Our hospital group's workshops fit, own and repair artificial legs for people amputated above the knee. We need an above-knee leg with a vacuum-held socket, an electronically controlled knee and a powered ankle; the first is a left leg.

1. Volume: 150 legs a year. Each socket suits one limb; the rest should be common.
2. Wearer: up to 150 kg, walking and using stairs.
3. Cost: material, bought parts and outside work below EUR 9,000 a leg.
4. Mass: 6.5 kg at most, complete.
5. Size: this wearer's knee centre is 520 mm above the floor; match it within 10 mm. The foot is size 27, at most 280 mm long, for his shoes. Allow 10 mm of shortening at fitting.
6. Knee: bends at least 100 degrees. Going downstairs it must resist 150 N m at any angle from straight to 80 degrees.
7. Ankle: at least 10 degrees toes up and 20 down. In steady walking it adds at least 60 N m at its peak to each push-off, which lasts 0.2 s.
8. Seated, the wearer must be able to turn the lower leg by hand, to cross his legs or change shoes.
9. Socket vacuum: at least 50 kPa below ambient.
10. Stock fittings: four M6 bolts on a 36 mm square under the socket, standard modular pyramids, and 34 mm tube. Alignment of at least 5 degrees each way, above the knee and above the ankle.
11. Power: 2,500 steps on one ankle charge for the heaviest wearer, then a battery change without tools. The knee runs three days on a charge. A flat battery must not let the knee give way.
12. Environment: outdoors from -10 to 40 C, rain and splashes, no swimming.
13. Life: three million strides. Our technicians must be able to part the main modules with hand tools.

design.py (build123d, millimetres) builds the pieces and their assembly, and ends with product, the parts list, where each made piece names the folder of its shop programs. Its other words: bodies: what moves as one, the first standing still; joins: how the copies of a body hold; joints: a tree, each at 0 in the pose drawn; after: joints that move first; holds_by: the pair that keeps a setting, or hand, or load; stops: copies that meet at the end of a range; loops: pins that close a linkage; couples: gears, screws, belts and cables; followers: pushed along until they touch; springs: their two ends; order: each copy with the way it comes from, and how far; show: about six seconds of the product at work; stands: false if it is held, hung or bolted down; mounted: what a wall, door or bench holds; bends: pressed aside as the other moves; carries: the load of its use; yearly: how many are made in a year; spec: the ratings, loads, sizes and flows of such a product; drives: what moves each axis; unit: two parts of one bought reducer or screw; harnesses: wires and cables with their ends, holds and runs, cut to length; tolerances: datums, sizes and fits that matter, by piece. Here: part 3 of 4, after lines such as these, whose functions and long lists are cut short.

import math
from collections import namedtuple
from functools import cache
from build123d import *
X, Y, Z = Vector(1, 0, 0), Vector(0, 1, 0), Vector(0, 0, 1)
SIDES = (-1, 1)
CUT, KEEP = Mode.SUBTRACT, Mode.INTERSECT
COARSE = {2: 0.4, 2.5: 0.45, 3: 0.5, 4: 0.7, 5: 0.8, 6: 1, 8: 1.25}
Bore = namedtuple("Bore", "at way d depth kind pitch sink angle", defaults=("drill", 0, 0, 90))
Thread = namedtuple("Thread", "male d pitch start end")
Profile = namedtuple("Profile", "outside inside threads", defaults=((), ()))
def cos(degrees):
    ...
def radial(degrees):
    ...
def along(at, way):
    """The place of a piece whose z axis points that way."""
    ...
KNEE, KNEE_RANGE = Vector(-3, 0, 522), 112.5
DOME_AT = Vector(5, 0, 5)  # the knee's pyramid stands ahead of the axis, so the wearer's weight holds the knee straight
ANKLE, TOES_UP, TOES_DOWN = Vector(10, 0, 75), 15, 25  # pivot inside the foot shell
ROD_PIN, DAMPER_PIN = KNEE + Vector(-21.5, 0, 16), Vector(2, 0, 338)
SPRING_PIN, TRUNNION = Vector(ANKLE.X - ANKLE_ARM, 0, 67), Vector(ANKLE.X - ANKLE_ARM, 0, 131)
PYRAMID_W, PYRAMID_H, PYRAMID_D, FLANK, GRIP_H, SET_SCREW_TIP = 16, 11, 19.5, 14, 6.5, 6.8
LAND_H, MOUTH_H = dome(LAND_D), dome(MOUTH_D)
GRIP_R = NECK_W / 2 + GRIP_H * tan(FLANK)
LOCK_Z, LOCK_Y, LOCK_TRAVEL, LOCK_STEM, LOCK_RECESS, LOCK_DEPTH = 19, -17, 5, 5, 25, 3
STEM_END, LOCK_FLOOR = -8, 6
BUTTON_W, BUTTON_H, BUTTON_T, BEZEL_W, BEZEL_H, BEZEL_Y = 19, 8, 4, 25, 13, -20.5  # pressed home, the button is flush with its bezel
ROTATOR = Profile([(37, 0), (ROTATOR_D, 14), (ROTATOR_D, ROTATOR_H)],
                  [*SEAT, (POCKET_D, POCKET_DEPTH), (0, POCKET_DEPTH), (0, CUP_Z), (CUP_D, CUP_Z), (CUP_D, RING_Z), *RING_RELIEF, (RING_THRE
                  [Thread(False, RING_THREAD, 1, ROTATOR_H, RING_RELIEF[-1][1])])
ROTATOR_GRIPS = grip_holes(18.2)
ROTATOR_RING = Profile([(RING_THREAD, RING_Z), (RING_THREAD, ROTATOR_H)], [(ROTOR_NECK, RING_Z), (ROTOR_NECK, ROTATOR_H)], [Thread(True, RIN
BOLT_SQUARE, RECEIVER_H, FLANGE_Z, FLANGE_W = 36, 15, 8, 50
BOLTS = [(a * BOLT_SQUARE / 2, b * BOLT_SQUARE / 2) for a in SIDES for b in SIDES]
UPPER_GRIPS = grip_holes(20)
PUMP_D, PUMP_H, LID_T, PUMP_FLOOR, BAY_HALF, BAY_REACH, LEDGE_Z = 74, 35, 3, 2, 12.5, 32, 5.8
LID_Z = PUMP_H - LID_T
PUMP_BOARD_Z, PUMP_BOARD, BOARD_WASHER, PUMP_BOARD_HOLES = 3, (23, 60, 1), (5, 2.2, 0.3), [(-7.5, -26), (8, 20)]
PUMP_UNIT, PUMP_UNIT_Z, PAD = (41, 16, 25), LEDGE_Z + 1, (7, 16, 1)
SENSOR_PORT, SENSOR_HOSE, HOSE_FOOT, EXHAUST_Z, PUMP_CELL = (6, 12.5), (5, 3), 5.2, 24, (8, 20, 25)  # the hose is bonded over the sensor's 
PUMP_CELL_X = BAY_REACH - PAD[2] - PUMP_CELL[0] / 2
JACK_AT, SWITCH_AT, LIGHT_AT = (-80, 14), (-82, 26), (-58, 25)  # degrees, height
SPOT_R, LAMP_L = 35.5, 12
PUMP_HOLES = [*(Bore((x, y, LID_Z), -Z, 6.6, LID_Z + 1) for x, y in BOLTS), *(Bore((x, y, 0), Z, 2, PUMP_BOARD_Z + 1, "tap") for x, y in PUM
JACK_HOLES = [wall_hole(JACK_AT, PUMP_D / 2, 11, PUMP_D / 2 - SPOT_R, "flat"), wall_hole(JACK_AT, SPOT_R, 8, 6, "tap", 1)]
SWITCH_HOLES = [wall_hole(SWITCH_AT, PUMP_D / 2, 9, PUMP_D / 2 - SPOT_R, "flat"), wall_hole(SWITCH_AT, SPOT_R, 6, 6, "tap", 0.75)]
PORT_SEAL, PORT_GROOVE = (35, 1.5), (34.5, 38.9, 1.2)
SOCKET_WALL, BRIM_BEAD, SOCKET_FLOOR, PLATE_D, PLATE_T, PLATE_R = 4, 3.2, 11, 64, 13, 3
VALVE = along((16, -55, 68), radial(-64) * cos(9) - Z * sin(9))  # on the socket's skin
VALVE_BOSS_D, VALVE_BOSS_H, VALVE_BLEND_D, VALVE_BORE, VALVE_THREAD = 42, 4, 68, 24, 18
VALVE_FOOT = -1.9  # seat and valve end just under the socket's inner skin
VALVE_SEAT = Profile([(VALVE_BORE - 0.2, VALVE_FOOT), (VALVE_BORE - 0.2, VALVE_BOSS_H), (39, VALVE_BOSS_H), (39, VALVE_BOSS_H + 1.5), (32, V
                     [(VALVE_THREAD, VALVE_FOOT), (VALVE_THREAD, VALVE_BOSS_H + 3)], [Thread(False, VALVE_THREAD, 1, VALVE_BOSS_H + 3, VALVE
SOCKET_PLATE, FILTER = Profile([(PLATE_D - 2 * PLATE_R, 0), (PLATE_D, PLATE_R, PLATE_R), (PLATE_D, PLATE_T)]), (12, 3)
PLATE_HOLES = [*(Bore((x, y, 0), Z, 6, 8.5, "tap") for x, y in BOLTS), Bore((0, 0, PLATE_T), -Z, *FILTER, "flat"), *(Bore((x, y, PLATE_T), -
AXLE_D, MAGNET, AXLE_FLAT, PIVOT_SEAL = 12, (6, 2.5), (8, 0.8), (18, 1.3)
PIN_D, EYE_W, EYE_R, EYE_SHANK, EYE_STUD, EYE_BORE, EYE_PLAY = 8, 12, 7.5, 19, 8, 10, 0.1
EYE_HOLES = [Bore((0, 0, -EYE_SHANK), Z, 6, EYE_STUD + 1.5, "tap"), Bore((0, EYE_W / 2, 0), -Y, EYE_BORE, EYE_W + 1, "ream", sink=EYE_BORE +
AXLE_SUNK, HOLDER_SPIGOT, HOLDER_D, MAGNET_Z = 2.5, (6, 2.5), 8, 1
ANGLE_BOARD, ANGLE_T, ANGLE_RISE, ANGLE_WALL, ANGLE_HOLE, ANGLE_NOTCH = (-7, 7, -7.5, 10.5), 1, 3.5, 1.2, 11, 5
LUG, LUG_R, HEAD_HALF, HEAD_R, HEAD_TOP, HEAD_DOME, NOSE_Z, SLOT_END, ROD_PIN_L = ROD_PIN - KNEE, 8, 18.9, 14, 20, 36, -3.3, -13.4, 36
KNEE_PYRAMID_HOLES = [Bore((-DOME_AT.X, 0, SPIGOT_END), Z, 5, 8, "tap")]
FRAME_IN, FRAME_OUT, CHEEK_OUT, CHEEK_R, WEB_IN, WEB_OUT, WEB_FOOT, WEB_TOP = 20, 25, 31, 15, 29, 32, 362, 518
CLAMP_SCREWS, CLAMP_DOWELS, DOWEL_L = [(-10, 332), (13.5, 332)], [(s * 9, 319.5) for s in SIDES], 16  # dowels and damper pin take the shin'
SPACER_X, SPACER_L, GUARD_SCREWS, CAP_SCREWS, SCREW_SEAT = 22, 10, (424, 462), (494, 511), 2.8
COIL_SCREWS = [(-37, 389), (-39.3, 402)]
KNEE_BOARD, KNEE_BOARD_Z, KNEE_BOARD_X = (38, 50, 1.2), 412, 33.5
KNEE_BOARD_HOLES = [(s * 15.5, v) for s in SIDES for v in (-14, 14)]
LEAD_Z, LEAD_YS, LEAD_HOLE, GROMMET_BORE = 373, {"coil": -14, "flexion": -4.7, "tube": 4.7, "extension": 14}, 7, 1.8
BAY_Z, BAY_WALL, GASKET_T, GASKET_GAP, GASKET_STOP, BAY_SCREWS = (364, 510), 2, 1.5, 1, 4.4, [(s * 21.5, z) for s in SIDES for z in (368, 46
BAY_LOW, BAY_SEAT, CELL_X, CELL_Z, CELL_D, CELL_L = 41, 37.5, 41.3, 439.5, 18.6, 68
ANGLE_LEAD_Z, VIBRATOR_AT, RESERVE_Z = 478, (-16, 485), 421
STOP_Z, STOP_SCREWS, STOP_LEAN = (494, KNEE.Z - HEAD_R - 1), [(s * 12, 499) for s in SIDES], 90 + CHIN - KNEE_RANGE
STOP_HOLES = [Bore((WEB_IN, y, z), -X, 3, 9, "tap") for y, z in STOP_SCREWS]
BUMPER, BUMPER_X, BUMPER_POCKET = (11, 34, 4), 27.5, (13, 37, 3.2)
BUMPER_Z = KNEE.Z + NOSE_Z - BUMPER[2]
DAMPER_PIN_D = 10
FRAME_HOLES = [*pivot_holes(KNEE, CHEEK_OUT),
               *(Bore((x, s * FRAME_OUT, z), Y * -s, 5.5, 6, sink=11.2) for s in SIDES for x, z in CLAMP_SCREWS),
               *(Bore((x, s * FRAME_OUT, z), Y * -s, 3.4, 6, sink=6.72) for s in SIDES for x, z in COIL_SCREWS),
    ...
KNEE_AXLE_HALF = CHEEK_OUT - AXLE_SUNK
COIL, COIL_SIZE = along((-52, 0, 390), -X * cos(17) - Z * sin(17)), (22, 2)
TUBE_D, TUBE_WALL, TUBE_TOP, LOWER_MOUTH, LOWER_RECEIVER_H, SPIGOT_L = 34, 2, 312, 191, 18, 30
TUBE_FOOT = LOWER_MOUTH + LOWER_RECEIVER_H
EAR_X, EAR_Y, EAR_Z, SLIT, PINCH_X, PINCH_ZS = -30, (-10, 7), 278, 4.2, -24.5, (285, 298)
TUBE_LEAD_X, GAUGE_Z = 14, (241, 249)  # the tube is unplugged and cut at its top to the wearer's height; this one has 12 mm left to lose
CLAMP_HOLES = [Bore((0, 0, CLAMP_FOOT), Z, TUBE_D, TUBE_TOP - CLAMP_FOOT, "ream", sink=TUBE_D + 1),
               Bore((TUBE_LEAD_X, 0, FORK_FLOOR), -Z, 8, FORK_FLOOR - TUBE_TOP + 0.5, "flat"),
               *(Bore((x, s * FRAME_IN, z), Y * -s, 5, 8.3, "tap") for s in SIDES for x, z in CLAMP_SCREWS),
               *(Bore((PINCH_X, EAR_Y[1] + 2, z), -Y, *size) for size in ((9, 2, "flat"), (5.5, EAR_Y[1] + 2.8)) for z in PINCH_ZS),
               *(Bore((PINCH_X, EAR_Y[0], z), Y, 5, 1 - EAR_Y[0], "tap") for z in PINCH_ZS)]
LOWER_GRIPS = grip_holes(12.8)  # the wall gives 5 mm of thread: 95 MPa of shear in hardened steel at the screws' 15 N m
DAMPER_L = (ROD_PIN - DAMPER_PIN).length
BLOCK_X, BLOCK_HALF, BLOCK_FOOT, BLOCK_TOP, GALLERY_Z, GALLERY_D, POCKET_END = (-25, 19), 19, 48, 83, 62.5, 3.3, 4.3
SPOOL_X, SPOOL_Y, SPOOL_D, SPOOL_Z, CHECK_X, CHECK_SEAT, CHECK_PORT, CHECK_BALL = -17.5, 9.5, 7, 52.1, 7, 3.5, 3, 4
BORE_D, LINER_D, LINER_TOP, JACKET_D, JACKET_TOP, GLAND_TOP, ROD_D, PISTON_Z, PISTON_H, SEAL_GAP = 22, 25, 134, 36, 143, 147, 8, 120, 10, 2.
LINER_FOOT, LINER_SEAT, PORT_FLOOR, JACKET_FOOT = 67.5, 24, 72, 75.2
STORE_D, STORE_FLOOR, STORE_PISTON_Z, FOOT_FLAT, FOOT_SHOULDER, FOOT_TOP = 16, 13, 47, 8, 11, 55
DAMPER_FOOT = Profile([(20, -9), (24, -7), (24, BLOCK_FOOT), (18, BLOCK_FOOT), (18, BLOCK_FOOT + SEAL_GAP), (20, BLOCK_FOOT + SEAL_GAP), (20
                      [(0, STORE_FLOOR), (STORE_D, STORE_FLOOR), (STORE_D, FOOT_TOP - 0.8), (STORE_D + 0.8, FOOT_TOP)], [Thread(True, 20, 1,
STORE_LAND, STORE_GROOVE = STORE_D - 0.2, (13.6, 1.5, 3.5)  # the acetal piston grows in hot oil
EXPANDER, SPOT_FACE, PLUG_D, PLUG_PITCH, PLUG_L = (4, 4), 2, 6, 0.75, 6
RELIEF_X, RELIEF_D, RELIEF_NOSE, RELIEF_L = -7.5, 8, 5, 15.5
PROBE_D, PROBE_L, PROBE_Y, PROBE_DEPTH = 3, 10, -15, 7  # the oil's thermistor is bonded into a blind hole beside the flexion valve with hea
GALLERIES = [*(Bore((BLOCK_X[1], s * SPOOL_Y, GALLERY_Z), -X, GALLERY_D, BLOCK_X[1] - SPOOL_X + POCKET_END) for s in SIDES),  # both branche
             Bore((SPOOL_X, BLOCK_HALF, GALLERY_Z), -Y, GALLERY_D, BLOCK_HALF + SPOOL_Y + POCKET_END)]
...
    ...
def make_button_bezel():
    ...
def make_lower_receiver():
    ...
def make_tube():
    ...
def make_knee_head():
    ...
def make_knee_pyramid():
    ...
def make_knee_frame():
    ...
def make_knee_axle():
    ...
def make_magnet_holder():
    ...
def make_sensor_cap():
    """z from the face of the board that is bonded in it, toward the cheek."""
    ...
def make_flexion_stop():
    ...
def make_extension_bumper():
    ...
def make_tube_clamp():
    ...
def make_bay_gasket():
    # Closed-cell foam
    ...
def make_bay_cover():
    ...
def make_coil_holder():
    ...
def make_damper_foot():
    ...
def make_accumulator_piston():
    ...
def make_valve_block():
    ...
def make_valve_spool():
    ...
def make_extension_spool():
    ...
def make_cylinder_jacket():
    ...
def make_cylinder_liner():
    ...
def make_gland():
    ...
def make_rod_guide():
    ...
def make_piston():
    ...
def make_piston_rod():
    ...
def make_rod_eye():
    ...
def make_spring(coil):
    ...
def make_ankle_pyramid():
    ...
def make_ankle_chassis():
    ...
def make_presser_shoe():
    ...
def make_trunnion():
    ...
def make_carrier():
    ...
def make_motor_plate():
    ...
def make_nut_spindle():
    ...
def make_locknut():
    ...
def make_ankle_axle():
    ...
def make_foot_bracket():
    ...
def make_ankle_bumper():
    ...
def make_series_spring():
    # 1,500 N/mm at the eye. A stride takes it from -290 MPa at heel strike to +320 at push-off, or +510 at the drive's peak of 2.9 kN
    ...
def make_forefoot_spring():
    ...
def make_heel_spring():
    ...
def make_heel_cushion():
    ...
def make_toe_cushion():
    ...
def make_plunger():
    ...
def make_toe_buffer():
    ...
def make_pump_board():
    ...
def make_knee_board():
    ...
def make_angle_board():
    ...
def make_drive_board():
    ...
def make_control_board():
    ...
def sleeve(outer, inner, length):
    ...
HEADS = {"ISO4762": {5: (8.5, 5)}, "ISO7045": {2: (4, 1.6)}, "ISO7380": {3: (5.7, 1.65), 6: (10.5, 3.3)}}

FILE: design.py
HEX_KEY = {2: 1.5, 3: 2, 4: 2.5, 5: 3, 6: 4, 8: 5}


def hex_socket(top, across_flats, depth):
    plan([tuple(radial(a) * (across_flats / 2 / cos(30)))[:2] for a in range(0, 360, 60)], top - depth, top, CUT)


@cache
def make_screw(standard, d, length):
    r, tip = d / 2, min(0.12 * d, 0.6)
    across, high = HEADS.get(standard, {}).get(d, (d, 0))
    head = {"ISO4026": [(r, 0)], "ISO10642": [(r, -0.62 * d), (1.12 * d, 0)], "ISO4762": [(r, 0), (across / 2, 0), (across / 2, high, 0.4)]}.get(
        standard, [(r, 0), (across / 2, 0), (across / 2, 0.2 * high), (0.36 * across, high, 0.15 * across)])
    with BuildPart() as screw:
        revolve(Plane.XZ * outline([(0, -length), (r - tip, -length), (r, tip - length), *head, (0, high)]), Axis.Z)
        hex_socket(high, r if standard == "ISO4026" else HEX_KEY[d], 0.4 * d)
    return screw.part


def make_spacer():
    with BuildPart() as spacer:
        with BuildSketch():
            RegularPolygon(2.75, 6, major_radius=False)
        extrude(amount=SPACER_L)
        boss((0, 0, 0), -Z, 3, 4.5)
        boss((0, 0, SPACER_L), -Z, 3, 7, CUT)
    return spacer.part


def make_grommet():
    return turned(Profile([(LEAD_HOLE + 2, -1), (LEAD_HOLE + 2, 0), (LEAD_HOLE, 0), (LEAD_HOLE, 2.5)], [(GROMMET_BORE, -1), (GROMMET_BORE, 2.5)]))


def make_dowel(d, length):
    return turned(Profile([(0.8 * d, 0), (d, 0.1 * d), (d, length - 0.1 * d), (0.8 * d, length)]))


def make_insert():
    return turned(Profile([(4, -4), (4, 0)], [(3, -4), (3, 0)]))


def make_piston_seal():
    with BuildPart() as seal:
        add(make_o_ring(PISTON_RING[0], 1.78))
        add(Pos(0, 0, -1) * sleeve(BORE_D + 0.7, BORE_D - 1.6, 2))  # free size
    return seal.part


def make_o_ring(bore, cord):
    with BuildPart() as ring:
        Torus((bore + cord) / 2, cord / 2)
    return ring.part


def make_check_ball():
    with BuildPart() as ball:
        Sphere(CHECK_BALL / 2)
    return ball.part


NEEDLE_BEARING_BORE = 12  # shaft diameter, inside the needles
NEEDLE_BEARING_OD = 16  # outside diameter, once pressed in
NEEDLE_BEARING_L = 10  # width
NEEDLE_BEARING_NEEDLE = 1.5  # needle diameter
NEEDLE_BEARING_N = 22  # needles
NEEDLE_BEARING_WALL = 0.5  # cup wall


def make_needle_bearing_cup(closed=False):
    with BuildPart() as cup:
        Cylinder(NEEDLE_BEARING_OD / 2, NEEDLE_BEARING_L)
        fillet(cup.edges().filter_by(GeomType.CIRCLE), 0.8 * NEEDLE_BEARING_WALL)  # drawn and rolled over
        Cylinder(NEEDLE_BEARING_OD / 2 - NEEDLE_BEARING_WALL, NEEDLE_BEARING_L - 2 * NEEDLE_BEARING_WALL, mode=Mode.SUBTRACT)
        with Locations((0, 0, -closed * NEEDLE_BEARING_L / 2)):
            Cylinder(NEEDLE_BEARING_BORE / 2 + 0.2 * NEEDLE_BEARING_NEEDLE, NEEDLE_BEARING_L, mode=Mode.SUBTRACT)  # the lips keep the cage in
    return Pos(0, 0, NEEDLE_BEARING_L / 2) * cup.part


def make_needle_bearing_needles():
    middle, room = (NEEDLE_BEARING_BORE + NEEDLE_BEARING_NEEDLE) / 2, NEEDLE_BEARING_L - 2 * NEEDLE_BEARING_WALL
    with BuildPart() as needles:
        Cylinder(middle + 0.25 * NEEDLE_BEARING_NEEDLE, room - 0.2)  # the cage
        Cylinder(middle - 0.2 * NEEDLE_BEARING_NEEDLE, room, mode=Mode.SUBTRACT)
        with PolarLocations(middle, NEEDLE_BEARING_N):
            Cylinder(NEEDLE_BEARING_NEEDLE / 2 - 0.01, room - 0.4 * NEEDLE_BEARING_NEEDLE - 0.6)
    return Pos(0, 0, NEEDLE_BEARING_L / 2) * needles.part


def make_lip_seal(outer, high):
    r, w = ROD_D / 2, (outer - ROD_D) / 2
    with BuildPart() as seal:
        revolve(Plane.XZ * outline([(r, 0), (r + w, 0), (r + w, high), (r + 0.7 * w, high), (r + w / 2, high / 2), (r + 0.3 * w, high), (r - 0.4, high), (r, high / 2)]), Axis.Z)
    return seal.part


def make_air_valve():
    face = VALVE_BOSS_H + 3
    with BuildPart() as valve:
        turn(Profile([(VALVE_THREAD, VALVE_FOOT), (VALVE_THREAD, face), (22, face), (22, face + 2), (19, face + 3)], [(2, VALVE_FOOT), (2, face), (0, face)]))
        with BuildSketch(Plane.XY.offset(face + 3)):
            RectangleRounded(15, 15, 4, rotation=35)
        extrude(amount=8)
        fillet(valve.faces().sort_by(Axis.Z)[-1].edges(), 1.2)
    return valve.part


def make_vacuum_pump():
    length, width, height = PUMP_UNIT
    top = PUMP_UNIT_Z + height
    with BuildPart() as pump:
        plan(rect(-length / 2, 5, -width / 2, width / 2, 2), PUMP_UNIT_Z, top)  # diaphragm head
        front(rect(-width / 2, width / 2, PUMP_UNIT_Z, PUMP_UNIT_Z + width, 5), 5, length / 2)  # motor
        boss((0, 0, top), Z, 3, 3)  # inlet
        boss((-length / 2, 0, EXHAUST_Z), -X, 2.5, 4)  # outlet
        boss((0, 0, top + 3), -Z, 1.5, 6, CUT)
        boss((-length / 2 - 4, 0, EXHAUST_Z), X, 1.5, 7, CUT)
    return pump.part


def make_duckbill():
    return turned(Profile([(8.5, 0), (8.5, 9)], [(2.6, 0), (2.6, 3), (1.2, 3.5), (3, 9)]))


def make_exhaust():
    with BuildPart() as exhaust:
        boss((-PUMP_D / 2 - 3, 0, EXHAUST_Z + 3), -Z, 6, 24)
        fillet(exhaust.edges().filter_by(GeomType.CIRCLE), 2)
        boss((-PUMP_D / 2 - 3, 0, EXHAUST_Z), X, 3.9, 8)
        boss((-BAY_REACH, 0, EXHAUST_Z), X, 2.5, 4.5)
        boss((-PUMP_D / 2 - 3, 0, EXHAUST_Z), X, 1.5, 13, CUT)
        boss((-PUMP_D / 2 - 3, 0, EXHAUST_Z + 1), -Z, 2, 24, CUT)
    return exhaust.part


def make_jack():
    return turned(Profile([(6.5, -13), (6.5, -8), (8, -8), (8, 0), (10, 0), (10, 2)], [(0, -7), (5.6, -7), (5.6, 2)]))


def make_pump_switch():
    return turned(Profile([(6, -9), (6, 0), (8, 0), (8, 1.5), (5, 1.5), (5, 2.5)]))


def make_pump_lamp():
    return turned(Profile([(3.95, -LAMP_L), (3.95, 0), (6, 0), (4, 1.2)]))


def make_pack(length, width, height, r):
    with BuildPart() as pack:
        plan(centred(length, width, r), 0, height)
    return pack.part


def contact_blades(x0, play, mode):
    length, reach, thick = CONTACT_BLADE
    for s in SIDES:
        z = CONTACT_Z + s * CONTACT_PITCH / 2
        plan(rect(x0, CHASSIS_WEB[1] + 0.5 + length + play, -BATTERY[1] / 2, reach + play - BATTERY[1] / 2), z - thick / 2, z + thick / 2, mode)


def make_ankle_battery():
    wide, high, proud = BATTERY_PANEL
    with BuildPart() as pack:
        plan([(BATTERY_X + x, y, 5 if x > 0 else 0.5) for x, y, _ in centred(*BATTERY[:2])], BATTERY_Z, BATTERY_Z + BATTERY[2])
        front(rect(-wide / 2, wide / 2, PANEL_Z, PANEL_Z + high, 4), BATTERY_FACE, BATTERY_FACE + proud)
        boss((BATTERY_FACE + proud, 0, PANEL_Z + high - wide / 2), X, 7, 0.8)  # key
        drill([Bore((BATTERY_FACE + proud, 0, PANEL_Z + 3 * k), -X, 1.5, 0.3, "flat") for k in range(1, 5)])  # charge lamps
        contact_blades(CHASSIS_WEB[1], 0.3, CUT)
    return pack.part


def make_battery_contacts():
    with BuildPart() as block:
        front([(CONTACT_Y + y, CONTACT_Z + z) for y, z, _ in centred(*CONTACTS[1:])], CHASSIS_WEB[1], CHASSIS_WEB[1] + CONTACTS[0])
        contact_blades(CHASSIS_WEB[1] + 0.5, 0, Mode.ADD)
        drill([Bore((CHASSIS_WEB[1] + x, CONTACT_Y, z), X, d, CONTACTS[0]) for z in CONTACT_SCREWS for x, d in ((0, 2.2), (CONTACT_SEAT, 4.2))])
    return block.part


def make_servo_case():
    return turned(Profile([(12, -SERVO_L), (12, 0), (10, 0), (10, 4)], [(0, -6), (3.05, -6), (3.05, 4)]))


def make_servo_output():
    with BuildPart() as output:
        boss((0, 0, -6), Z, 3, 10.05)
        plan(centred(5, SPOOL_SLOT[0] + 0.06), 4.05, 5.5)
        chamfer(output.faces().sort_by(Axis.Z)[-1].edges().filter_by(Axis.X), 0.2)
        plan(centred(6, 0.4), -1, 5.5, CUT)  # the tang is split, and springs against both walls of the spool's slot
    return output.part


def port_plug(d, nose=()):
    with BuildPart() as screw:
        turn(Profile([*nose, (d, -PLUG_L), (d, -SPOT_FACE), (d + 2.8, -SPOT_FACE), (d + 2.8, 0)]))
        hex_socket(0, d / 2, 2.5)
    return screw.part


def make_check_plug():
    return port_plug(PLUG_D)


def make_relief_valve():
    return port_plug(RELIEF_D, [(RELIEF_NOSE - 0.02, z) for z in (-RELIEF_L, -PLUG_L)])


def make_fill_valve():
    with BuildPart() as valve:
        add(port_plug(PLUG_D))
        boss((0, 0, -PLUG_L), Z, 2.5, 2, CUT)
    return valve.part


def make_gallery_plug():
    d, length = EXPANDER
    with BuildPart() as expander:
        turn(Profile([(d + 0.03, -length), (d + 0.03, 0)], [(0, -1.6), (d - 1, -1.6), (d - 1, 0)]))  # as set
        with Locations((0, 0, -1.9)):
            Sphere(1.6)
    return expander.part


def make_motor_stator():
    with BuildPart() as stator:
        turn(Profile([(MOTOR_D, -MOTOR_L), (MOTOR_D, 0), (10, 0), (10, 2)], [(0, -58), (12.5, -58), (12.5, -8), (MOTOR_SHAFT + 0.04, -8), (MOTOR_SHAFT + 0.04, 2)]))
        for s in SIDES:  # outlets of the phase and Hall leads
            plan(rect(-4, 4, s * 14, s * 18.5), 4.5 - MOTOR_L, MOTOR_OUTLET - PLATE_Z)
        drill(MOTOR_HOLES)
    return stator.part


def make_motor_rotor():
    with BuildPart() as rotor:
        turn(Profile([(12, -57.95), (12, -8.05), (MOTOR_SHAFT - 0.02, -8.05), (MOTOR_SHAFT - 0.02, 16)]))
        side(rect(MOTOR_FLAT, 4, 4, 17), -3, 3, CUT)
    return rotor.part


def pitch_r(teeth):
    return teeth * BELT_PITCH / 2 / math.pi


def pulley_teeth(teeth, z0, z1):
    with BuildSketch(Plane.XY.offset(z0)) as wheel:
        Circle(pitch_r(teeth) - BELT_PLD)
        with PolarLocations(pitch_r(teeth) - BELT_PLD - 0.3, teeth):
            Circle(0.95, mode=CUT)
    extrude(wheel.sketch, z1 - z0)


def make_motor_pulley():
    low, high = BELT_Z - 0.2, BELT_Z + BELT_W + 0.2
    with BuildPart() as pulley:
        pulley_teeth(MOTOR_TEETH, low, high)
        boss((0, 0, low), -Z, PULLEY_FLANGE, 0.6)
        boss((0, 0, high), Z, PULLEY_FLANGE, 0.6)
        boss((0, 0, low - 1), Z, MOTOR_SHAFT, BELT_W + 3, CUT)
        boss((0, 0, BELT_Z + BELT_W / 2), X, 3, 12, CUT)
    return pulley.part


def make_nut_pulley():
    with BuildPart() as pulley:
        boss((0, 0, BEARING_TOP), Z, BEARING_SHOULDERS[0], BELT_Z - BEARING_TOP)
        pulley_teeth(NUT_TEETH, BELT_Z - 0.5, PULLEY_TOP)
        boss((0, 0, LOCKNUT_Z), Z, 25, 10, CUT)
        with BuildSketch(Plane.XY.offset(BEARING_TOP)):
            Circle(PULLEY_SEAT / 2)
            with Locations((PULLEY_FLAT + 1.03, 0)):
                Rectangle(2, PULLEY_SEAT, mode=CUT)
        extrude(amount=20, mode=CUT)
    return pulley.part


def make_belt():
    # Its back and land, without the teeth
    slant = math.degrees(math.acos((pitch_r(NUT_TEETH) - pitch_r(MOTOR_TEETH)) / MOTOR_X))
    with BuildPart() as belt:
        with BuildSketch(Plane.XY.offset(BELT_Z)):
            for out, mode in ((0.85, Mode.ADD), (-BELT_PLD, CUT)):
                large = [radial(a) * (pitch_r(NUT_TEETH) + out) for a in (slant, 180, -slant)]
                small = [X * MOTOR_X + radial(a) * (pitch_r(MOTOR_TEETH) + out) for a in (-slant, 0, slant)]
                with BuildLine():
                    for arc, other in ((large, small), (small, large)):
                        ThreePointArc(*arc)
                        Line(arc[-1], other[0])
                make_face(mode=mode)
        extrude(amount=BELT_W)
    return belt.part


def make_ball_screw():
    foot = SPRING_PIN.Z + EYE_SHANK
    return turned(Profile([(6, foot - EYE_STUD), (6, foot), (SCREW_D, foot), (SCREW_D, SCREW_TOP)]))


def make_ball_nut():
    with BuildPart() as nut:
        turn(Profile([(22, NUT_Z), (22, SPINDLE_Z), (18, SPINDLE_Z), (18, SPINDLE_Z + 8)], [(SCREW_D + 0.05, NUT_Z), (SCREW_D + 0.05, SPINDLE_Z + 8)]))
        for s in SIDES:
            plan(rect(-12, 12, s * 10, s * 12), NUT_Z, NUT_Z + 6, CUT)  # spanner flats
    return nut.part


def make_guide_screw():
    with BuildPart() as screw:
        turn(Profile([(4, -7), (4, 0), (5, 0), (5, GUIDE_SHOULDER), (8.5, GUIDE_SHOULDER), (8.5, GUIDE_SHOULDER + 4)]))
        hex_socket(GUIDE_SHOULDER + 4, 2.5, 2)
    return screw.part


# ======== Assembly

def gripping(place, holes, length, dome_centre):
    """Places of four set screws, run in until their tips bear on the flanks of an upright pyramid."""
    for angle, hole in zip((0, 90, 180, 270), holes):
        axis = (place * along(hole.at, hole.way)).z_axis
        normal, flank = -hole.way, dome_centre + radial(angle) * GRIP_R + Z * (LAND_H + GRIP_H)
        run = (SET_SCREW_TIP / 2 * normal.cross(axis.direction).length - (axis.position - flank).dot(normal)) / axis.direction.dot(normal)
        yield along(axis.position + axis.direction * (run - length), -axis.direction)


def frame_at(origin, x_dir, z_dir):
    return Plane(origin, x_dir, z_dir).location


def on_pump(where, r):
    return AT_PUMP * along(radial(where[0]) * r + Z * where[1], radial(where[0]))


def board_screws(place, holes, thickness):
    return [place * Pos(x, y, thickness) for x, y in holes]


AT_PUMP_BOARD = AT_PUMP * Pos(0, 0, PUMP_BOARD_Z)
AT_KNEE_BOARD = frame_at((KNEE_BOARD_X, 0, KNEE_BOARD_Z), Y, X)
AT_ANGLE_BOARDS = [frame_at(KNEE + Y * (CHEEK_OUT + ANGLE_RISE), -X, -Y), frame_at(ANKLE + Y * (CHASSIS_OUT + ANGLE_RISE), X, -Y)]
AT_DRIVE_BOARD, AT_CONTROL_BOARD = (frame_at((ANKLE_BOARD_AT[0], s * ANKLE_BOARD_Y, ANKLE_BOARD_AT[1]), X * -s, Y * s) for s in SIDES)
AT_BUTTON = AT_ROTATOR * Pos(0, STEM_END, LOCK_Z) * Rot(90, 0, 0)
AT_TRUNNIONS = [frame_at(TRUNNION + Y * s * CHASSIS_OUT, Z, Y * s) for s in SIDES]
AT_EYES = [AT_DAMPER * Pos(0, 0, DAMPER_L), Pos(SPRING_PIN) * Rot(0, 180, 0)]
AT_NEEDLES = [along(axis + Y * s * (inner + 0.2), Y * s) for axis, inner in ((KNEE, FRAME_IN), (ANKLE, HUB_GAP)) for s in SIDES]
AT_SHIMS = [along(axis + Y * s * (half + 0.03), Y * s) for axis, half in ((KNEE, HEAD_HALF), (ANKLE, HUB_HALF)) for s in SIDES]
AT_AXLES = [frame_at(KNEE, -Z, Y), frame_at(ANKLE, -X, Y)]
AT_AXLE_ENDS = [place * Pos(0, 0, half) for place, half in zip(AT_AXLES, (KNEE_AXLE_HALF, ANKLE_AXLE_HALF))]
VALVES = {"flexion": VALVE_STANCE, "extension": 0}
AT_VALVES = [AT_DAMPER * Pos(SPOOL_X, s * SPOOL_Y, 0) * Rot(0, 0, s * (BLADE_OPEN - 90 - setting)) for s, setting in zip(SIDES, VALVES.values())]
AT_CHECKS = [AT_DAMPER * along((CHECK_X, 0, GALLERY_Z), Y * s) for s in SIDES]
AT_FILL, AT_RELIEF, *AT_PLUGS = (AT_DAMPER * along(hole.at, -hole.way) for hole in (RETURN, RELIEF, *GALLERIES))
AT_PROBE = AT_DAMPER * Pos(PROBE_WELL.at) * Pos(0, 0, PROBE_DEPTH - PROBE_L)

AT_BOARD_SCREWS = [*board_screws(AT_PUMP_BOARD, PUMP_BOARD_HOLES, PUMP_BOARD[2] + BOARD_WASHER[2]), *board_screws(AT_KNEE_BOARD, KNEE_BOARD_HOLES, KNEE_BOARD[2]),
                   *(place * along((s * ANGLE_HOLE, 0, ANGLE_RISE - ANGLE_WALL), -Z) for place in AT_ANGLE_BOARDS for s in SIDES),
                   *board_screws(AT_DRIVE_BOARD, ANKLE_BOARD_HOLES, ANKLE_BOARD[2]), *board_screws(AT_CONTROL_BOARD, CONTROL_BOARD_HOLES, ANKLE_BOARD[2])]

if __name__ == "__main__":
    assembly = Compound(children=[
        AT_SOCKET * make_socket(),  # Socket-1
        AT_SOCKET * Pos(0, 0, SOCKET_FLOOR) * make_socket_plate(),  # Socket plate-1
        AT_SOCKET * Pos(0, 0, SOCKET_FLOOR + PLATE_T - FILTER[1]) * sleeve(FILTER[0] - 0.1, 0, FILTER[1]),  # Filter-1
        AT_SOCKET * VALVE * make_valve_seat(),  # Valve seat-1
        AT_SOCKET * VALVE * make_air_valve(),  # Air valve-1
        AT_PUMP * make_pump_housing(),  # Pump housing-1
        AT_PUMP * make_radio_window(),  # Radio window-1
        AT_PUMP * Pos(0, 0, LID_Z) * make_pump_lid(),  # Pump lid-1
        AT_PUMP * Pos(0, 0, PUMP_H - PORT_GROOVE[2] / 2) * make_o_ring(*PORT_SEAL),  # Port seal-1
        AT_PUMP * make_vacuum_pump(),  # Vacuum pump-1
        *[AT_PUMP * Pos(s * (PUMP_UNIT[0] - PAD[0]) / 2, 0, LEDGE_Z) * make_pump_pad() for s in SIDES],  # Pump pad
        AT_PUMP * Pos(0, 0, PUMP_UNIT_Z + PUMP_UNIT[2]) * make_duckbill(),  # Duckbill-1
        AT_PUMP * Pos(*SENSOR_PORT, HOSE_FOOT) * sleeve(*SENSOR_HOSE, PUMP_H - HOSE_FOOT),  # Sensor hose-1
        AT_PUMP * along((-PUMP_UNIT[0] / 2, 0, EXHAUST_Z), -X) * sleeve(4, 2.5, 11),  # Exhaust hose-1
        AT_PUMP * make_exhaust(),  # Exhaust-1
        on_pump(JACK_AT, SPOT_R) * make_jack(),  # Charging jack-1
        on_pump(SWITCH_AT, SPOT_R) * make_pump_switch(),  # Pump switch-1
        on_pump(LIGHT_AT, PUMP_D / 2) * make_pump_lamp(),  # Pump lamp-1
        AT_PUMP * Pos(BAY_REACH, 0, PUMP_UNIT_Z + PUMP_CELL[2] / 2) * Rot(0, -90, 0) * make_pump_pad(),  # Pump pad-3
        AT_PUMP * Pos(PUMP_CELL_X, 0, LID_Z - PAD[2]) * make_pump_pad(),  # Pump pad-4
        AT_PUMP * Pos(PUMP_CELL_X, 0, LEDGE_Z + 0.2) * make_pack(*PUMP_CELL, 3.5),  # Pump cell-1
        AT_PUMP_BOARD * make_pump_board(),  # Pump board-1
        AT_RECEIVER * make_upper_receiver(),  # Upper receiver-1
        *[AT_RECEIVER * along((x, y, FLANGE_Z), -Z) * make_screw("ISO7380", 6, 60) for x, y in BOLTS],  # Socket bolt
        *[AT_RECEIVER * p * make_screw("ISO4026", 8, 16) for p in gripping(Pos(), UPPER_GRIPS, 16, Z * -MOUTH_H)],  # Alignment screw
        AT_ROTATOR * make_rotor(),  # Rotator pyramid-1
        AT_ROTATOR * make_rotator_body(),  # Rotator body-1
        AT_ROTATOR * make_rotator_ring(),  # Rotator ring-1
        AT_BUTTON * make_release_button(),  # Release button-1
        AT_BUTTON * Pos(0, 0, STEM_END - BEZEL_Y) * make_button_bezel(),  # Button bezel-1
        AT_BUTTON * Rot(180, 0, 0) * make_spring(LOCK_SPRING),  # Lock spring-1
        AT_ROTATOR * make_lock_bolt(),  # Lock bolt-1
        next(gripping(AT_ROTATOR, ROTATOR_GRIPS, 12, THIGH.position)) * make_screw("ISO4026", 8, 12),  # Pyramid screw-1
        *[p * make_screw("ISO4026", 8, 16) for p in list(gripping(AT_ROTATOR, ROTATOR_GRIPS, 16, THIGH.position))[1:]],  # Alignment screw
        Pos(KNEE) * make_knee_head(),  # Knee head-1
        Pos(KNEE + X * DOME_AT.X) * make_knee_pyramid(),  # Knee pyramid-1
        AT_AXLES[0] * make_knee_axle(),  # Knee axle-1
        AT_AXLES[1] * make_ankle_axle(),  # Ankle axle-1
        *[p * along((AXLE_D / 2 - AXLE_FLAT[1] + 6, 0, 0), X) * make_screw("ISO4026", 5, 6) for p in AT_AXLES],  # Axle screw
        *[p * make_magnet_holder() for p in AT_AXLE_ENDS],  # Magnet holder
        *[p * Pos(0, 0, MAGNET_Z) * sleeve(MAGNET[0], 0, MAGNET[1]) for p in AT_AXLE_ENDS],  # Angle magnet
        *[p * make_needle_bearing_cup(closed=True) for p in AT_NEEDLES[::2]],  # Closed cup
        *[p * make_needle_bearing_needles() for p in AT_NEEDLES[::2]],  # Closed needles
        *[p * make_needle_bearing_cup() for p in AT_NEEDLES[1::2]],  # Needle cup
        *[p * make_needle_bearing_needles() for p in AT_NEEDLES[1::2]],  # Needles
        *[p * sleeve(18, AXLE_D + 0.1, 1) for p in AT_SHIMS],  # Thrust washer
        *[p * Pos(0, 0, 0.52) * make_o_ring(*PIVOT_SEAL) for p in AT_SHIMS],  # Pivot seal
        *[p * Pos(0, 0, -ANGLE_T) * make_angle_board() for p in AT_ANGLE_BOARDS],  # Angle board
        *[p * make_sensor_cap() for p in AT_ANGLE_BOARDS],  # Sensor cap
        *[AT_PUMP_BOARD * Pos(x, y, PUMP_BOARD[2]) * sleeve(*BOARD_WASHER) for x, y in PUMP_BOARD_HOLES],  # Board washer
        *[p * make_screw("ISO7045", 2, 4) for p in AT_BOARD_SCREWS],  # Board screw
        along(ROD_PIN - Y * ROD_PIN_L / 2, Y) * make_dowel(PIN_D, ROD_PIN_L),  # Rod pin-1
        Pos() * make_knee_frame(),  # Knee frame-1
        Pos() * make_flexion_stop(),  # Flexion stop-1
        *[along((WEB_OUT, y, z), X) * make_screw("ISO10642", 3, 10) for y, z in STOP_SCREWS],  # Sunk screw
        Pos(BUMPER_X, 0, BUMPER_Z) * make_extension_bumper(),  # Extension bumper-1
        Pos() * make_tube_clamp(),  # Tube clamp-1
        *[along((x, s * FRAME_OUT, z), Y * s) * make_screw("ISO10642", 5, 12) for s in SIDES for x, z in CLAMP_SCREWS],  # Frame screw
        *[along((x, s * FRAME_OUT, z), Y * -s) * make_dowel(PIN_D, DOWEL_L) for s in SIDES for x, z in CLAMP_DOWELS],  # Frame dowel
        *[along((PINCH_X, EAR_Y[1], z), Y) * make_screw("ISO4762", 5, 16) for z in PINCH_ZS],  # Pinch screw
        along(DAMPER_PIN - Y * FRAME_OUT, Y) * make_dowel(DAMPER_PIN_D, 2 * FRAME_OUT),  # Damper pin-1
        AT_KNEE_BOARD * make_knee_board(),  # Knee board-1
        Pos(CELL_X, 0, CELL_Z) * make_pack(CELL_D, CELL_D, CELL_L, 8.4),  # Knee battery-1
        along((WEB_OUT, *VIBRATOR_AT), X) * sleeve(8, 0, 3),  # Vibrator-1
        *[along((WEB_IN, y, LEAD_Z), X) * make_grommet() for y in LEAD_YS.values()],  # Grommet
        Pos() * make_bay_gasket(),  # Bay gasket-1
        Pos() * make_bay_cover(),  # Bay cover-1
        *[along((BAY_SEAT, y, z), X) * make_screw("ISO7045", 2, 10) for y, z in BAY_SCREWS],  # Bay screw
        Pos() * make_coil_holder(),  # Coil holder-1
        *[along((x, s * FRAME_IN, z), Y * s) * make_insert() for s in SIDES for x, z in COIL_SCREWS],  # Insert
        *[along((x, s * FRAME_OUT, z), Y * s) * make_screw("ISO10642", 3, 10) for s in SIDES for x, z in COIL_SCREWS],  # Sunk screw
        COIL * sleeve(COIL_SIZE[0], 8, COIL_SIZE[1]),  # Charging coil-1
        Pos() * make_shin_guard(),  # Shin guard-1
        Pos() * make_knee_cap(),  # Knee cap-1
        *[p * make_closure() for p in AT_CLOSURES],  # Closure
        *[along((SPACER_X, FRAME_OUT, z), Y) * make_spacer() for z in GUARD_SCREWS + CAP_SCREWS],  # Spacer
        *[along((SPACER_X, FRAME_OUT + SPACER_L + SCREW_SEAT, z), Y) * make_screw("ISO7380", 3, 8) for z in GUARD_SCREWS + CAP_SCREWS],  # Protector screw
        AT_DAMPER * make_damper_foot(),  # Damper foot-1
        AT_DAMPER * along(Y * -7.5, Y) * sleeve(12, DAMPER_PIN_D + 0.04, 15),  # Foot bush-1
        AT_DAMPER * Pos(0, 0, BLOCK_FOOT + SEAL_GAP / 2) * make_o_ring(17.5, 1.5),  # Foot seal-1
        AT_DAMPER * Pos(0, 0, STORE_FLOOR) * make_spring(STORE_SPRING),  # Accumulator spring-1
        AT_DAMPER * Pos(0, 0, STORE_PISTON_Z) * make_accumulator_piston(),  # Accumulator piston-1
        AT_DAMPER * Pos(0, 0, STORE_PISTON_Z + sum(STORE_GROOVE[1:]) / 2) * make_o_ring(13.5, 1.5),  # Accumulator seal-1
        AT_DAMPER * make_valve_block(),  # Valve block-1
        AT_VALVES[0] * Pos(0, 0, SPOOL_Z) * make_valve_spool(),  # Valve spool-1
        AT_VALVES[1] * Pos(0, 0, SPOOL_Z) * make_extension_spool(),  # Extension spool-1
        *[p * Pos(0, 0, SPOOL_Z + 4.7) * make_o_ring(*SPOOL_SEAL) for p in AT_VALVES],  # Spool seal
        *[p * Pos(0, 0, BLOCK_FOOT) * make_servo_case() for p in AT_VALVES],  # Servo case
        *[p * Pos(0, 0, BLOCK_FOOT) * make_servo_output() for p in AT_VALVES],  # Servo output
        *[p * Pos(0, 0, CHECK_Y) * make_check_ball() for p in AT_CHECKS],  # Check ball
        *[p * Pos(0, 0, CHECK_PLUG_Y - CHECK_SPRING.fitted) * make_spring(CHECK_SPRING) for p in AT_CHECKS],  # Check spring
        *[p * Pos(0, 0, BLOCK_HALF) * make_check_plug() for p in AT_CHECKS],  # Check plug
        *[p * make_gallery_plug() for p in AT_PLUGS],  # Gallery plug
        AT_FILL * make_fill_valve(),  # Fill valve-1
        AT_RELIEF * make_relief_valve(),  # Relief valve-1
        AT_PROBE * sleeve(PROBE_D, 0, PROBE_L),  # Oil thermistor-1
        AT_DAMPER * make_cylinder_jacket(),  # Cylinder jacket-1
        AT_DAMPER * Pos(0, 0, BLOCK_TOP - SEAL_GAP / 2) * make_o_ring(29.5, 1.5),  # Jacket seal-1
        AT_DAMPER * make_cylinder_liner(),  # Cylinder liner-1
        AT_DAMPER * Pos(0, 0, sum(LINER_GROOVE[1:]) / 2) * make_o_ring(LINER_GROOVE[0], 1),  # Liner seal-1
        AT_DAMPER * Pos(0, 0, LINER_FOOT) * make_spring(EXTENSION_SPRING),  # Extension spring-1
        AT_DAMPER * Pos(0, 0, PISTON_Z) * make_piston(),  # Piston-1
        AT_DAMPER * Pos(0, 0, PISTON_Z + sum(PISTON_RING[1:]) / 2) * make_piston_seal(),  # Piston seal-1
        AT_DAMPER * Pos(0, 0, PISTON_Z + PISTON_H) * sleeve(*PISTON_WASHER),  # Piston washer-1
        AT_DAMPER * Pos(0, 0, ROD_Z) * make_piston_rod(),  # Piston rod-1
        AT_DAMPER * make_gland(),  # Gland-1
        AT_DAMPER * Pos(0, 0, GLAND_GROOVE[1] + 1.1) * make_o_ring(25.5, 1.5),  # Gland seal-1
        AT_DAMPER * Pos(0, 0, GLAND_GROOVE[2] - BACKUP_T) * sleeve(GLAND_BORE, GLAND_GROOVE[0], BACKUP_T),  # Back-up ring-1
        AT_DAMPER * Pos(0, 0, GUIDE_Z) * make_rod_guide(),  # Rod guide-1
        AT_DAMPER * along(Z * JACKET_TOP, -Z) * make_lip_seal(14, 4),  # Rod seal-1
        AT_DAMPER * Pos(0, 0, GLAND_TOP - WIPER_H) * make_lip_seal(12, WIPER_H),  # Wiper-1
        AT_EYES[1] * make_rod_eye(),  # Rod eye-1
        *[p * along(Y * -EYE_W / 2, Y) * sleeve(EYE_BORE, PIN_D + 0.04, EYE_W) for p in AT_EYES],  # Eye bush
        Pos(0, 0, TUBE_FOOT) * make_tube(),  # Tube-1
        Pos(0, 0, GAUGE_Z[0]) * sleeve(TUBE_D - 2 * TUBE_WALL - 0.1, 20, GAUGE_Z[1] - GAUGE_Z[0]),  # Load sensor-1
        Pos(0, 0, LOWER_MOUTH) * make_lower_receiver(),  # Lower receiver-1
        *[Pos(0, 0, LOWER_MOUTH) * p * make_screw("ISO4026", 8, 12) for p in gripping(Pos(), LOWER_GRIPS, 12, Z * -MOUTH_H)],  # Pyramid screw
        Pos(0, 0, CHASSIS_TOP) * make_ankle_pyramid(),  # Ankle pyramid-1
        *[along((x, y, CHASSIS_BAY[1]), -Z) * make_screw("ISO10642", 6, 14) for x, y in PYRAMID_BOLTS],  # Pyramid bolt
        Pos() * make_ankle_chassis(),  # Ankle chassis-1
        Pos() * make_presser_shoe(),  # Presser shoe-1
        *[Pos(x, y, PRESSER_Z[1]) * make_screw("ISO7380", 3, 18) for x, y in SHOE_SCREWS],  # Shoe screw
        *[p * make_trunnion() for p in AT_TRUNNIONS],  # Trunnion
        *[p * Pos(hole.at) * make_screw("ISO10642", 3, 6) for p in AT_TRUNNIONS for hole in TRUNNION_HOLES],  # Trunnion screw
        AT_SCREW * make_carrier(),  # Carrier-1
        *[along(TRUNNION + Y * s * CARRIER_HALF, Y * -s) * sleeve(EYE_BORE, PIN_D + 0.02, 5) for s in SIDES],  # Trunnion bush
        *[AT_SCREW * Pos(0, 0, BEARING_Z + k * NUT_BEARING[2]) * sleeve(NUT_BEARING[1], 23.9, NUT_BEARING[2]) for k in (0, 1)],  # Outer ring
        *[AT_SCREW * Pos(0, 0, BEARING_Z + k * NUT_BEARING[2]) * sleeve(23.8, NUT_BEARING[0], NUT_BEARING[2]) for k in (0, 1)],  # Inner ring
        AT_SCREW * make_nut_spindle(),  # Nut spindle-1
        AT_SCREW * make_ball_nut(),  # Ball nut-1
        AT_SCREW * make_ball_screw(),  # Ball screw-1
        AT_SCREW * make_nut_pulley(),  # Nut pulley-1
        AT_SCREW * Pos(0, 0, LOCKNUT_Z) * make_locknut(),  # Locknut-1
        AT_SCREW * Pos(0, 0, PLATE_Z) * make_motor_plate(),  # Motor plate-1
        *[AT_SCREW * Pos(x, y, PLATE_Z + MOTOR_PLATE_T) * make_screw("ISO7380", 3, 10) for x, y in PLATE_SCREWS],  # Plate screw
        AT_MOTOR * make_motor_stator(),  # Motor stator-1
        AT_MOTOR * make_motor_rotor(),  # Motor rotor-1
        *[AT_MOTOR * Pos(0, s * MOTOR_SCREW_Y, MOTOR_PLATE_T) * make_screw("ISO7380", 3, 8) for s in SIDES],  # Motor screw
        AT_SCREW * Pos(MOTOR_X, 0, 0) * make_motor_pulley(),  # Motor pulley-1
        AT_SCREW * along((MOTOR_X + MOTOR_FLAT + 3, 0, BELT_Z + BELT_W / 2), X) * make_screw("ISO4026", 3, 3),  # Pulley screw-1
        AT_SCREW * make_belt(),  # Belt-1
        Pos() * make_ankle_battery(),  # Ankle battery-1
        Pos() * make_battery_cover(),  # Battery cover-1
        Pos() * make_battery_contacts(),  # Battery contacts-1
        *[along((CHASSIS_WEB[1] + CONTACT_SEAT, CONTACT_Y, z), X) * make_screw("ISO7045", 2, 10) for z in CONTACT_SCREWS],  # Contact screw
        AT_DRIVE_BOARD * make_drive_board(),  # Drive board-1
        AT_CONTROL_BOARD * make_control_board(),  # Control board-1
        Pos() * make_medial_cover(),  # Medial cover-1
        Pos() * make_lateral_cover(),  # Lateral cover-1
        *[along((x, s * (CHASSIS_OUT + COVER_SEAT), z), Y * s) * make_screw("ISO7380", 3, 6) for s in SIDES for x, z in COVER_SCREWS],  # Cover screw
        *[along((x, CHASSIS_OUT + COVER_SEAT, z), Y) * make_screw("ISO7380", 3, 6) for x, z in ANKLE_CAP_SCREWS],  # Cover screw
        Pos() * make_ankle_cap(),  # Ankle cap-1
        Pos() * make_foot_bracket(),  # Foot bracket-1
        Pos(TAIL_X + 0.5 + ANKLE_BUMPER[0] / 2, 0, HUB_STEP) * make_ankle_bumper(),  # Ankle bumper-1
        Pos() * make_series_spring(),  # Series spring-1
        along(SPRING_PIN - Y * LEAF_HALF, Y) * make_dowel(PIN_D, 2 * LEAF_HALF),  # Link pin-1
        Pos(PARALLEL_X, 0, SPRING_SEAT) * sleeve(*DIE_SPRING),  # Parallel spring-1
        Pos(PARALLEL_X, 0, 0) * make_plunger(),  # Plunger-1
        Pos(PARALLEL_X, 0, SPRING_SEAT) * make_toe_buffer(),  # Toe buffer-1
        Pos(PARALLEL_X, 0, SPRING_SEAT) * make_guide_screw(),  # Guide screw-1
        Pos() * make_forefoot_spring(),  # Forefoot spring-1
        Pos() * make_heel_spring(),  # Heel spring-1
        Pos() * make_heel_cushion(),  # Heel cushion-1
        Pos() * make_toe_cushion(),  # Toe cushion-1
        *[along((x, 0, HEEL_Z), -Z) * make_screw("ISO10642", 8, 35) for x in FOOT_BOLTS],  # Foot bolt
        Pos() * make_sock(),  # Sock-1
        Pos() * make_foot_shell(),  # Foot shell-1
        Pos() * make_sole(),  # Sole-1
    ])


# ======== Product

def threads_of(profile=None, holes=()):
    turned_ones = [{"male": t.male, "d": t.d, "pitch": t.pitch, "from": [0, 0, t.start], "to": [0, 0, t.end]} for t in (profile.threads if profile else ())]
    return turned_ones + [{"male": False, "d": h.d, "pitch": h.pitch or COARSE[h.d], "from": Vector(h.at), "to": Vector(h.at) + h.way * h.depth} for h in holes if h.kind in ("tap", "port")]


def axial(*threads):
    return threads_of(Profile((), (), [Thread(*t) for t in threads]))


def many(name, first, last=None):
    """Names of the copies 1 to first, or first to last."""
    return [f"{name}-{k}" for k in (range(first, last + 1) if last else range(1, first + 1))]


def one(names):
    return [name if name[-1].isdigit() or name[0] == "@" else name + "-1" for name in names.split(", ")]


def put(copies, way=None, travel=40, place=Pos(), **more):
    step = {"put": one(copies) if isinstance(copies, str) else copies, **more}
    return step if way is None else {**step, "from": heading(place, way), "travel": travel}


def group(name, *steps):
    return {"group": name, "steps": list(steps)}


def spot(place, *point):
    return (place * Pos(*point)).position


def heading(place, way):
    return spot(place, *way) - place.position


def joined(how, *pairs):
    return [[*one(pair), how] for pair in pairs]


def both_sides(copies, travel=25):
    half = len(copies) // 2
    return [put(copies[:half], -Y, travel), put(copies[half:], Y, travel)]


def set_screws(copies, place, holes):
    return [put([name], -hole.way, 22, place) for name, hole in zip(copies, holes)]


def coil_ends(name, place, coil, first, second):
    return {"copy": name, "from": [first, place.position], "to": [second, spot(place, 0, 0, coil.fitted)]}


ALLOY, SOFT_ALLOY, STAINLESS, BRONZE = "aluminium 7075-T6", "aluminium 6061-T6", "stainless steel 303", "phosphor bronze"
ADAPTER_STEEL = "stainless steel 420"
BLACK, GRAPHITE, SLATE = "#19191c anodised aluminium", "#3a3c3e plastic", "#25272c plastic"
LEAF = ("alloy steel 42CrMo4", "zinc steel")
MADE = {  # material, finish, threads
    "Socket": ("PA12", "#17171a paint"), "Socket plate": (SOFT_ALLOY, "aluminium", threads_of(None, PLATE_HOLES)), "Valve seat": ("PVC", "#1d1e20 plastic", threads_of(VALVE_SEAT)),
    "Pump housing": (SOFT_ALLOY, BLACK, threads_of(None, PUMP_HOLES + JACK_HOLES + SWITCH_HOLES)), "Pump lid": (SOFT_ALLOY, "#141a2c anodised aluminium"), "Pump pad": ("rubber EPDM", "black rubber"),
    "Upper receiver": (ADAPTER_STEEL, "polished stainless steel", threads_of(None, UPPER_GRIPS)), "Rotator pyramid": (ADAPTER_STEEL, "stainless steel"), "Rotator body": (ADAPTER_STEEL, "stainless steel", threads_of(ROTATOR, ROTATOR_GRIPS)),
    "Rotator ring": ("alloy steel 42CrMo4", "nickel", threads_of(ROTATOR_RING)), "Release button": (STAINLESS, "stainless steel"), "Button bezel": ("PA12", "black plastic"), "Lock spring": ("stainless steel 304", "stainless steel"),
    "Knee head": (ALLOY, "aluminium"), "Knee pyramid": (ADAPTER_STEEL, "polished stainless steel", threads_of(None, KNEE_PYRAMID_HOLES)), "Lock bolt": ("alloy steel 42CrMo4", "nickel"),
    "Knee axle": ("bearing steel 100Cr6", "bright steel"), "Ankle axle": ("bearing steel 100Cr6", "bright steel"),

    "Knee frame": (ALLOY, BLACK, threads_of(None, FRAME_HOLES)), "Flexion stop": ("acetal (POM)", "black plastic", threads_of(None, STOP_HOLES)), "Extension bumper": ("TPU", "black rubber"),
    "Tube clamp": (ALLOY, BLACK, threads_of(None, CLAMP_HOLES)), "Bay gasket": ("foam", "black rubber"), "Bay cover": ("PA12", "black plastic"), "Coil holder": ("PA12", "black plastic"),
    "Shin guard": ("TPU", GRAPHITE), "Knee cap": ("TPU", GRAPHITE), "Closure": ("PA12", "#cfd0d2 paint"),
    "Damper foot": (ALLOY, BLACK, threads_of(DAMPER_FOOT)), "Accumulator spring": ("stainless spring steel 301", "stainless steel"), "Accumulator piston": ("acetal (POM)", "white plastic"),
    "Valve block": (ALLOY, BLACK, threads_of(None, BLOCK_HOLES)), "Valve spool": ("stainless steel 420", "stainless steel"), "Check spring": ("stainless steel 304", "stainless steel"),
    "Cylinder jacket": (ALLOY, "#cbc9b4 anodised aluminium", threads_of(JACKET)), "Cylinder liner": ("alloy steel 42CrMo4", "bright steel"), "Extension spring": ("spring steel", "steel"),
    "Piston": (BRONZE, "bronze", threads_of(PISTON)), "Piston rod": ("stainless steel 420", "chrome", threads_of(ROD)), "Gland": (ALLOY, BLACK, threads_of(GLAND)), "Rod guide": (BRONZE, "bronze"),
    "Rod eye": (STAINLESS, "stainless steel", threads_of(None, EYE_HOLES)), "Tube": (ALLOY, "#8f8d78 anodised aluminium"), "Lower receiver": (ADAPTER_STEEL, "polished stainless steel", threads_of(None, LOWER_GRIPS)),
    "Ankle pyramid": (ADAPTER_STEEL, "polished stainless steel", threads_of(None, ANKLE_PYRAMID_HOLES)), "Ankle chassis": (ALLOY, BLACK, threads_of(None, CHASSIS_HOLES)), "Trunnion": ("stainless steel 420", "stainless steel", threads_of(TRUNNION_PIN)),
    "Carrier": (ALLOY, "aluminium", threads_of(None, CARRIER_HOLES)), "Nut spindle": ("stainless steel 420", "stainless steel", threads_of(SPINDLE)), "Locknut": (STAINLESS, "stainless steel", threads_of(LOCKNUT)),
    "Motor plate": (ALLOY, "aluminium"), "Medial cover": ("PA12", SLATE), "Lateral cover": ("PA12", SLATE), "Ankle cap": ("PA12", "#33363e plastic"),
    "Foot bracket": (ALLOY, BLACK, threads_of(None, BRACKET_HOLES)), "Series spring": LEAF, "Plunger": ("stainless steel 420", "stainless steel"),
    "Forefoot spring": LEAF, "Heel spring": LEAF, "Foot shell": ("foam", "#dcb394 rubber"), "Ankle bumper": ("TPU", "black rubber"),
    "Sole": ("rubber NBR", "#dcb394 rubber"), "Magnet holder": ("brass C360", "brass"), "Sensor cap": ("PA12", SLATE), "Battery cover": ("PA12", SLATE), "Radio window": ("PA12", "#19191c plastic"),
    **{name: ("FR4", "green") for name in ("Pump board", "Knee board", "Angle board", "Drive board", "Control board")},
    "Extension spool": ("stainless steel 420", "stainless steel"), "Presser shoe": ("stainless steel 420", "stainless steel", threads_of(None, SHOE_HOLES)),
    "Toe buffer": ("TPU", "black rubber"), "Heel cushion": ("foam", "black rubber"), "Toe cushion": ("foam", "black rubber")}
STANDARD = {
    "Port seal": "ORING 35x1.5", "Charging jack": "JACK 5.5x2.1", "Socket bolt": "ISO7380 M6x60", "Alignment screw": "ISO4026 M8x16", "Pyramid screw": "ISO4026 M8x12",
    "Axle screw": "ISO4026 M5x6", "Angle magnet": "MAGNET 6x2.5", "Board screw": "ISO7045 M2x4", "Board washer": "ISO7089 M2", "Sunk screw": "ISO10642 M3x10", "Frame screw": "ISO10642 M5x12", "Pinch screw": "ISO4762 M5x16",
    "Bay screw": "ISO7045 M2x10", "Protector screw": "ISO7380 M3x8", "Foot seal": "ORING 17.5x1.5", "Accumulator seal": "ORING 13.5x1.5", "Spool seal": "ORING 5.3x1", "Check ball": "BALL 4",
    "Liner seal": "ORING 22.4x1", "Shoe screw": "ISO7380 M3x18", "Trunnion screw": "ISO10642 M3x6", "Jacket seal": "ORING 29.5x1.5", "Gland seal": "ORING 25.5x1.5", "Plate screw": "ISO7380 M3x10",
    "Motor screw": "ISO7380 M3x8", "Pulley screw": "ISO4026 M3x3", "Cover screw": "ISO7380 M3x6", "Foot bolt": "ISO10642 M8x35", "Insert": "INSERT M3x4",
    "Pyramid bolt": "ISO10642 M6x14", "Pivot seal": "ORING 18x1.3", "Contact screw": "ISO7045 M2x10"}
SERVO = "valve servo 12 mm, coreless gearmotor with magnetic position sensor, 2.5 to 4.2 V 0.3 A, 0.24 N m, nose M10 x 1, sprung tang, spare supply pads"
MOTOR = "brushless motor 30 x 64, four poles, 24 V 200 W, 7 A, 13.6 mN m/A, 0.1 ohm, Hall sensors and thermistor in the winding"
BALL_SCREW = "ball screw and nut 12 x 2, thread 60 long, 8 kN, nose M18 x 1, thin-dense chromed, with wipers"
NEEDLE_BEARING = "drawn cup needle bearing HK1210, 12 x 16 x 10"
CLOSED_BEARING = "drawn cup needle bearing BK1210, 12 x 16 x 10, closed end"
CONTACT_BEARING = "sealed angular contact ball bearing 7002 2RS, 15 x 32 x 9"
UNITS = {  # as sold, material, finish, grams, threads
    "Filter": ("porous filter disc 12 x 3", "sintered bronze", "bronze", 1.5), "Air valve": ("one-way expulsion valve for sockets with seal, M18 x 1", "acetal", "white plastic", 6, axial((True, VALVE_THREAD, 1, VALVE_FOOT, VALVE_BOSS_H + 3))),
    "Vacuum pump": ("diaphragm vacuum pump 41 x 16 x 25, 3.7 V 0.3 A, 59 kPa", "PPS-GF40", "black plastic", 31), "Duckbill": ("duckbill check valve in a grommet 8.5 x 9, for an 8 mm hole", "silicone", "red rubber", 0.5),
    "Sensor hose": ("PU hose 5 x 3, 30 long", "TPU", "clear", 0.45), "Exhaust hose": ("PU hose 4 x 2.5, 11 long", "TPU", "clear", 0.1), "Exhaust": ("exhaust silencer, elbow with 2.5 mm barb", "PA6", "white plastic", 0.8),
    "Pump switch": ("sealed push switch M6 x 0.75, 24 V 50 mA", "brass", "black plastic", 2, axial((True, 6, 0.75, 0, -9))), "Pump lamp": ("panel lamp, green LED 2 V 5 mA with leads, for a 4 mm hole", "PC", "white plastic", 0.3),
    "Pump cell": ("lithium polymer pouch cell 802025, 3.7 V, 350 mAh, with protection board and thermistor", "foil pouch", "silver foil", 8),
    "Needle cup": (NEEDLE_BEARING, "case-hardened sheet steel", "bright steel", 2.53), "Needles": (NEEDLE_BEARING, "bearing steel 100Cr6", "bright steel", 2.07),
    "Closed cup": (CLOSED_BEARING, "case-hardened sheet steel", "bright steel", 3.1), "Closed needles": (CLOSED_BEARING, "bearing steel 100Cr6", "bright steel", 2.07),
    "Frame dowel": ("hardened dowel pin 8 m6 x 16, stainless, ISO 8734", "stainless steel 420", "stainless steel", 6.1),
    "Piston seal": ("piston seal 22 x 17.1 x 2.2, ISO 7425-1, PTFE ring on an NBR O-ring, 400 bar", "rubber NBR and PTFE", "brown plastic", 0.6), "Piston washer": ("support washer DIN 988, 6 x 12 x 1.2, 45 HRC", "spring steel", "steel", 0.8),
    "Thrust washer": ("composite thrust washer 12 x 18 x 1", "bronze with PTFE lining", "bronze", 1.1), "Rod pin": ("hardened dowel pin 8 m6 x 36, stainless, ISO 8734", "stainless steel 420", "stainless steel", 14),
    "Damper pin": ("hardened dowel pin 10 m6 x 50, stainless, ISO 8734", "stainless steel 420", "stainless steel", 30), "Link pin": ("hardened dowel pin 8 m6 x 26, stainless, ISO 8734", "stainless steel 420", "stainless steel", 10),
    "Knee battery": ("lithium-ion pack 1 x 18650, 3.7 V, 3.4 Ah, with protection board and thermistor", "PVC shrink sleeve", "blue plastic", 50), "Vibrator": ("coin vibrator 8 x 3, 3 V 70 mA", "steel", "steel", 1),
    "Spacer": ("stainless hexagon spacer M3, 10 long, with a 4.5 mm stud", "stainless steel 303", "stainless steel", 1.9, axial((True, 3, 0.5, 0, -4.5), (False, 3, 0.5, SPACER_L, SPACER_L - 7))),
    "Grommet": ("sealing grommet for a 7 mm hole, bore 1.8, for round cable of 2 to 2.4", "rubber NBR", "black rubber", 0.2), "Charging coil": ("potted inductive charging receiver 22 x 2, 5 V 0.5 A", "copper and ferrite", "copper", 4),
    "Foot bush": ("wrapped composite bush 10 x 12 x 15", "steel strip with bronze and PTFE lining", "tin-plated steel", 3.9), "Eye bush": ("wrapped composite bush 8 x 10 x 12", "steel strip with bronze and PTFE lining", "tin-plated steel", 2.5),
    "Trunnion bush": ("wrapped composite bush 8 x 10 x 5", "steel strip with bronze and PTFE lining", "tin-plated steel", 1.1),
    "Servo case": (SERVO, "steel", "stainless steel", 14, axial((True, 10, 1, 0, 4))), "Servo output": (SERVO, "steel", "steel", 0.7),
    "Gallery plug": ("expander sealing plug 4 x 4, sleeve and ball, 345 bar", "stainless steel 303", "stainless steel", 0.35), "Back-up ring": ("scarf-cut back-up ring 26 x 28.4 x 1", "polyurethane rubber", "white plastic", 0.12),
    "Check plug": ("port plug M6 x 0.75 with collar and captive NBR seal, 400 bar", "stainless steel 303", "stainless steel", 1.7, axial((True, PLUG_D, PLUG_PITCH, -SPOT_FACE, -PLUG_L))),
    "Fill valve": ("oil filling check valve M6 x 0.75 with collar, captive NBR seal and sealing cap", "stainless steel 303", "stainless steel", 1.5, axial((True, PLUG_D, PLUG_PITCH, -SPOT_FACE, -PLUG_L))),
    "Relief valve": ("miniature relief cartridge M8 x 0.75, side inlet and nose outlet, with seals, set to 230 bar, 2 l/min", "stainless steel 303", "stainless steel", 3.8, axial((True, RELIEF_D, PLUG_PITCH, -SPOT_FACE, -PLUG_L))),
    "Oil thermistor": ("NTC thermistor probe 3 x 10, 10 kohm, B 3435 K, potted in a stainless sleeve, with leads, to 125 C", "stainless steel 304", "stainless steel", 0.3),
    "Rod seal": ("hydraulic rod seal 8 x 14 x 4, polyurethane u-cup, 400 bar", "polyurethane rubber", "blue rubber", 0.4), "Wiper": ("rod wiper 8 x 12 x 2.5", "rubber NBR", "black rubber", 0.2),
    "Load sensor": ("strain gauge ring for axial force and ankle moment, with amplifiers, 3.3 V 5 mA", "epoxy", "brown plastic", 9),
    "Outer ring": (CONTACT_BEARING, "bearing steel 100Cr6", "bright steel", 18), "Inner ring": (CONTACT_BEARING, "bearing steel 100Cr6", "bright steel", 12),
    "Ball nut": (BALL_SCREW, "bearing steel", "grey steel", 52, axial((True, 18, 1, SPINDLE_Z, SPINDLE_Z + 8))),
    "Ball screw": (BALL_SCREW, "bearing steel", "bright steel", 53, axial((True, 6, 1, SPRING_PIN.Z + EYE_SHANK, SPRING_PIN.Z + EYE_SHANK - EYE_STUD))),
    "Nut pulley": ("timing pulley HTD 3M, 34 teeth, 9 mm belt, D-bore 15", "aluminium 6061", "aluminium", 12), "Belt": ("timing belt round-tooth 3 mm, 9 wide, endless, 144 long, 48 teeth", "rubber", "black rubber", 3.2),
    "Motor pulley": ("timing pulley HTD 3M, 15 teeth, 9 mm belt, bore 5", "aluminium 6061", "aluminium", 3.7, threads_of(None, [Bore((MOTOR_SHAFT / 2, 0, BELT_Z + BELT_W / 2), X, 3, 3, "tap")])),
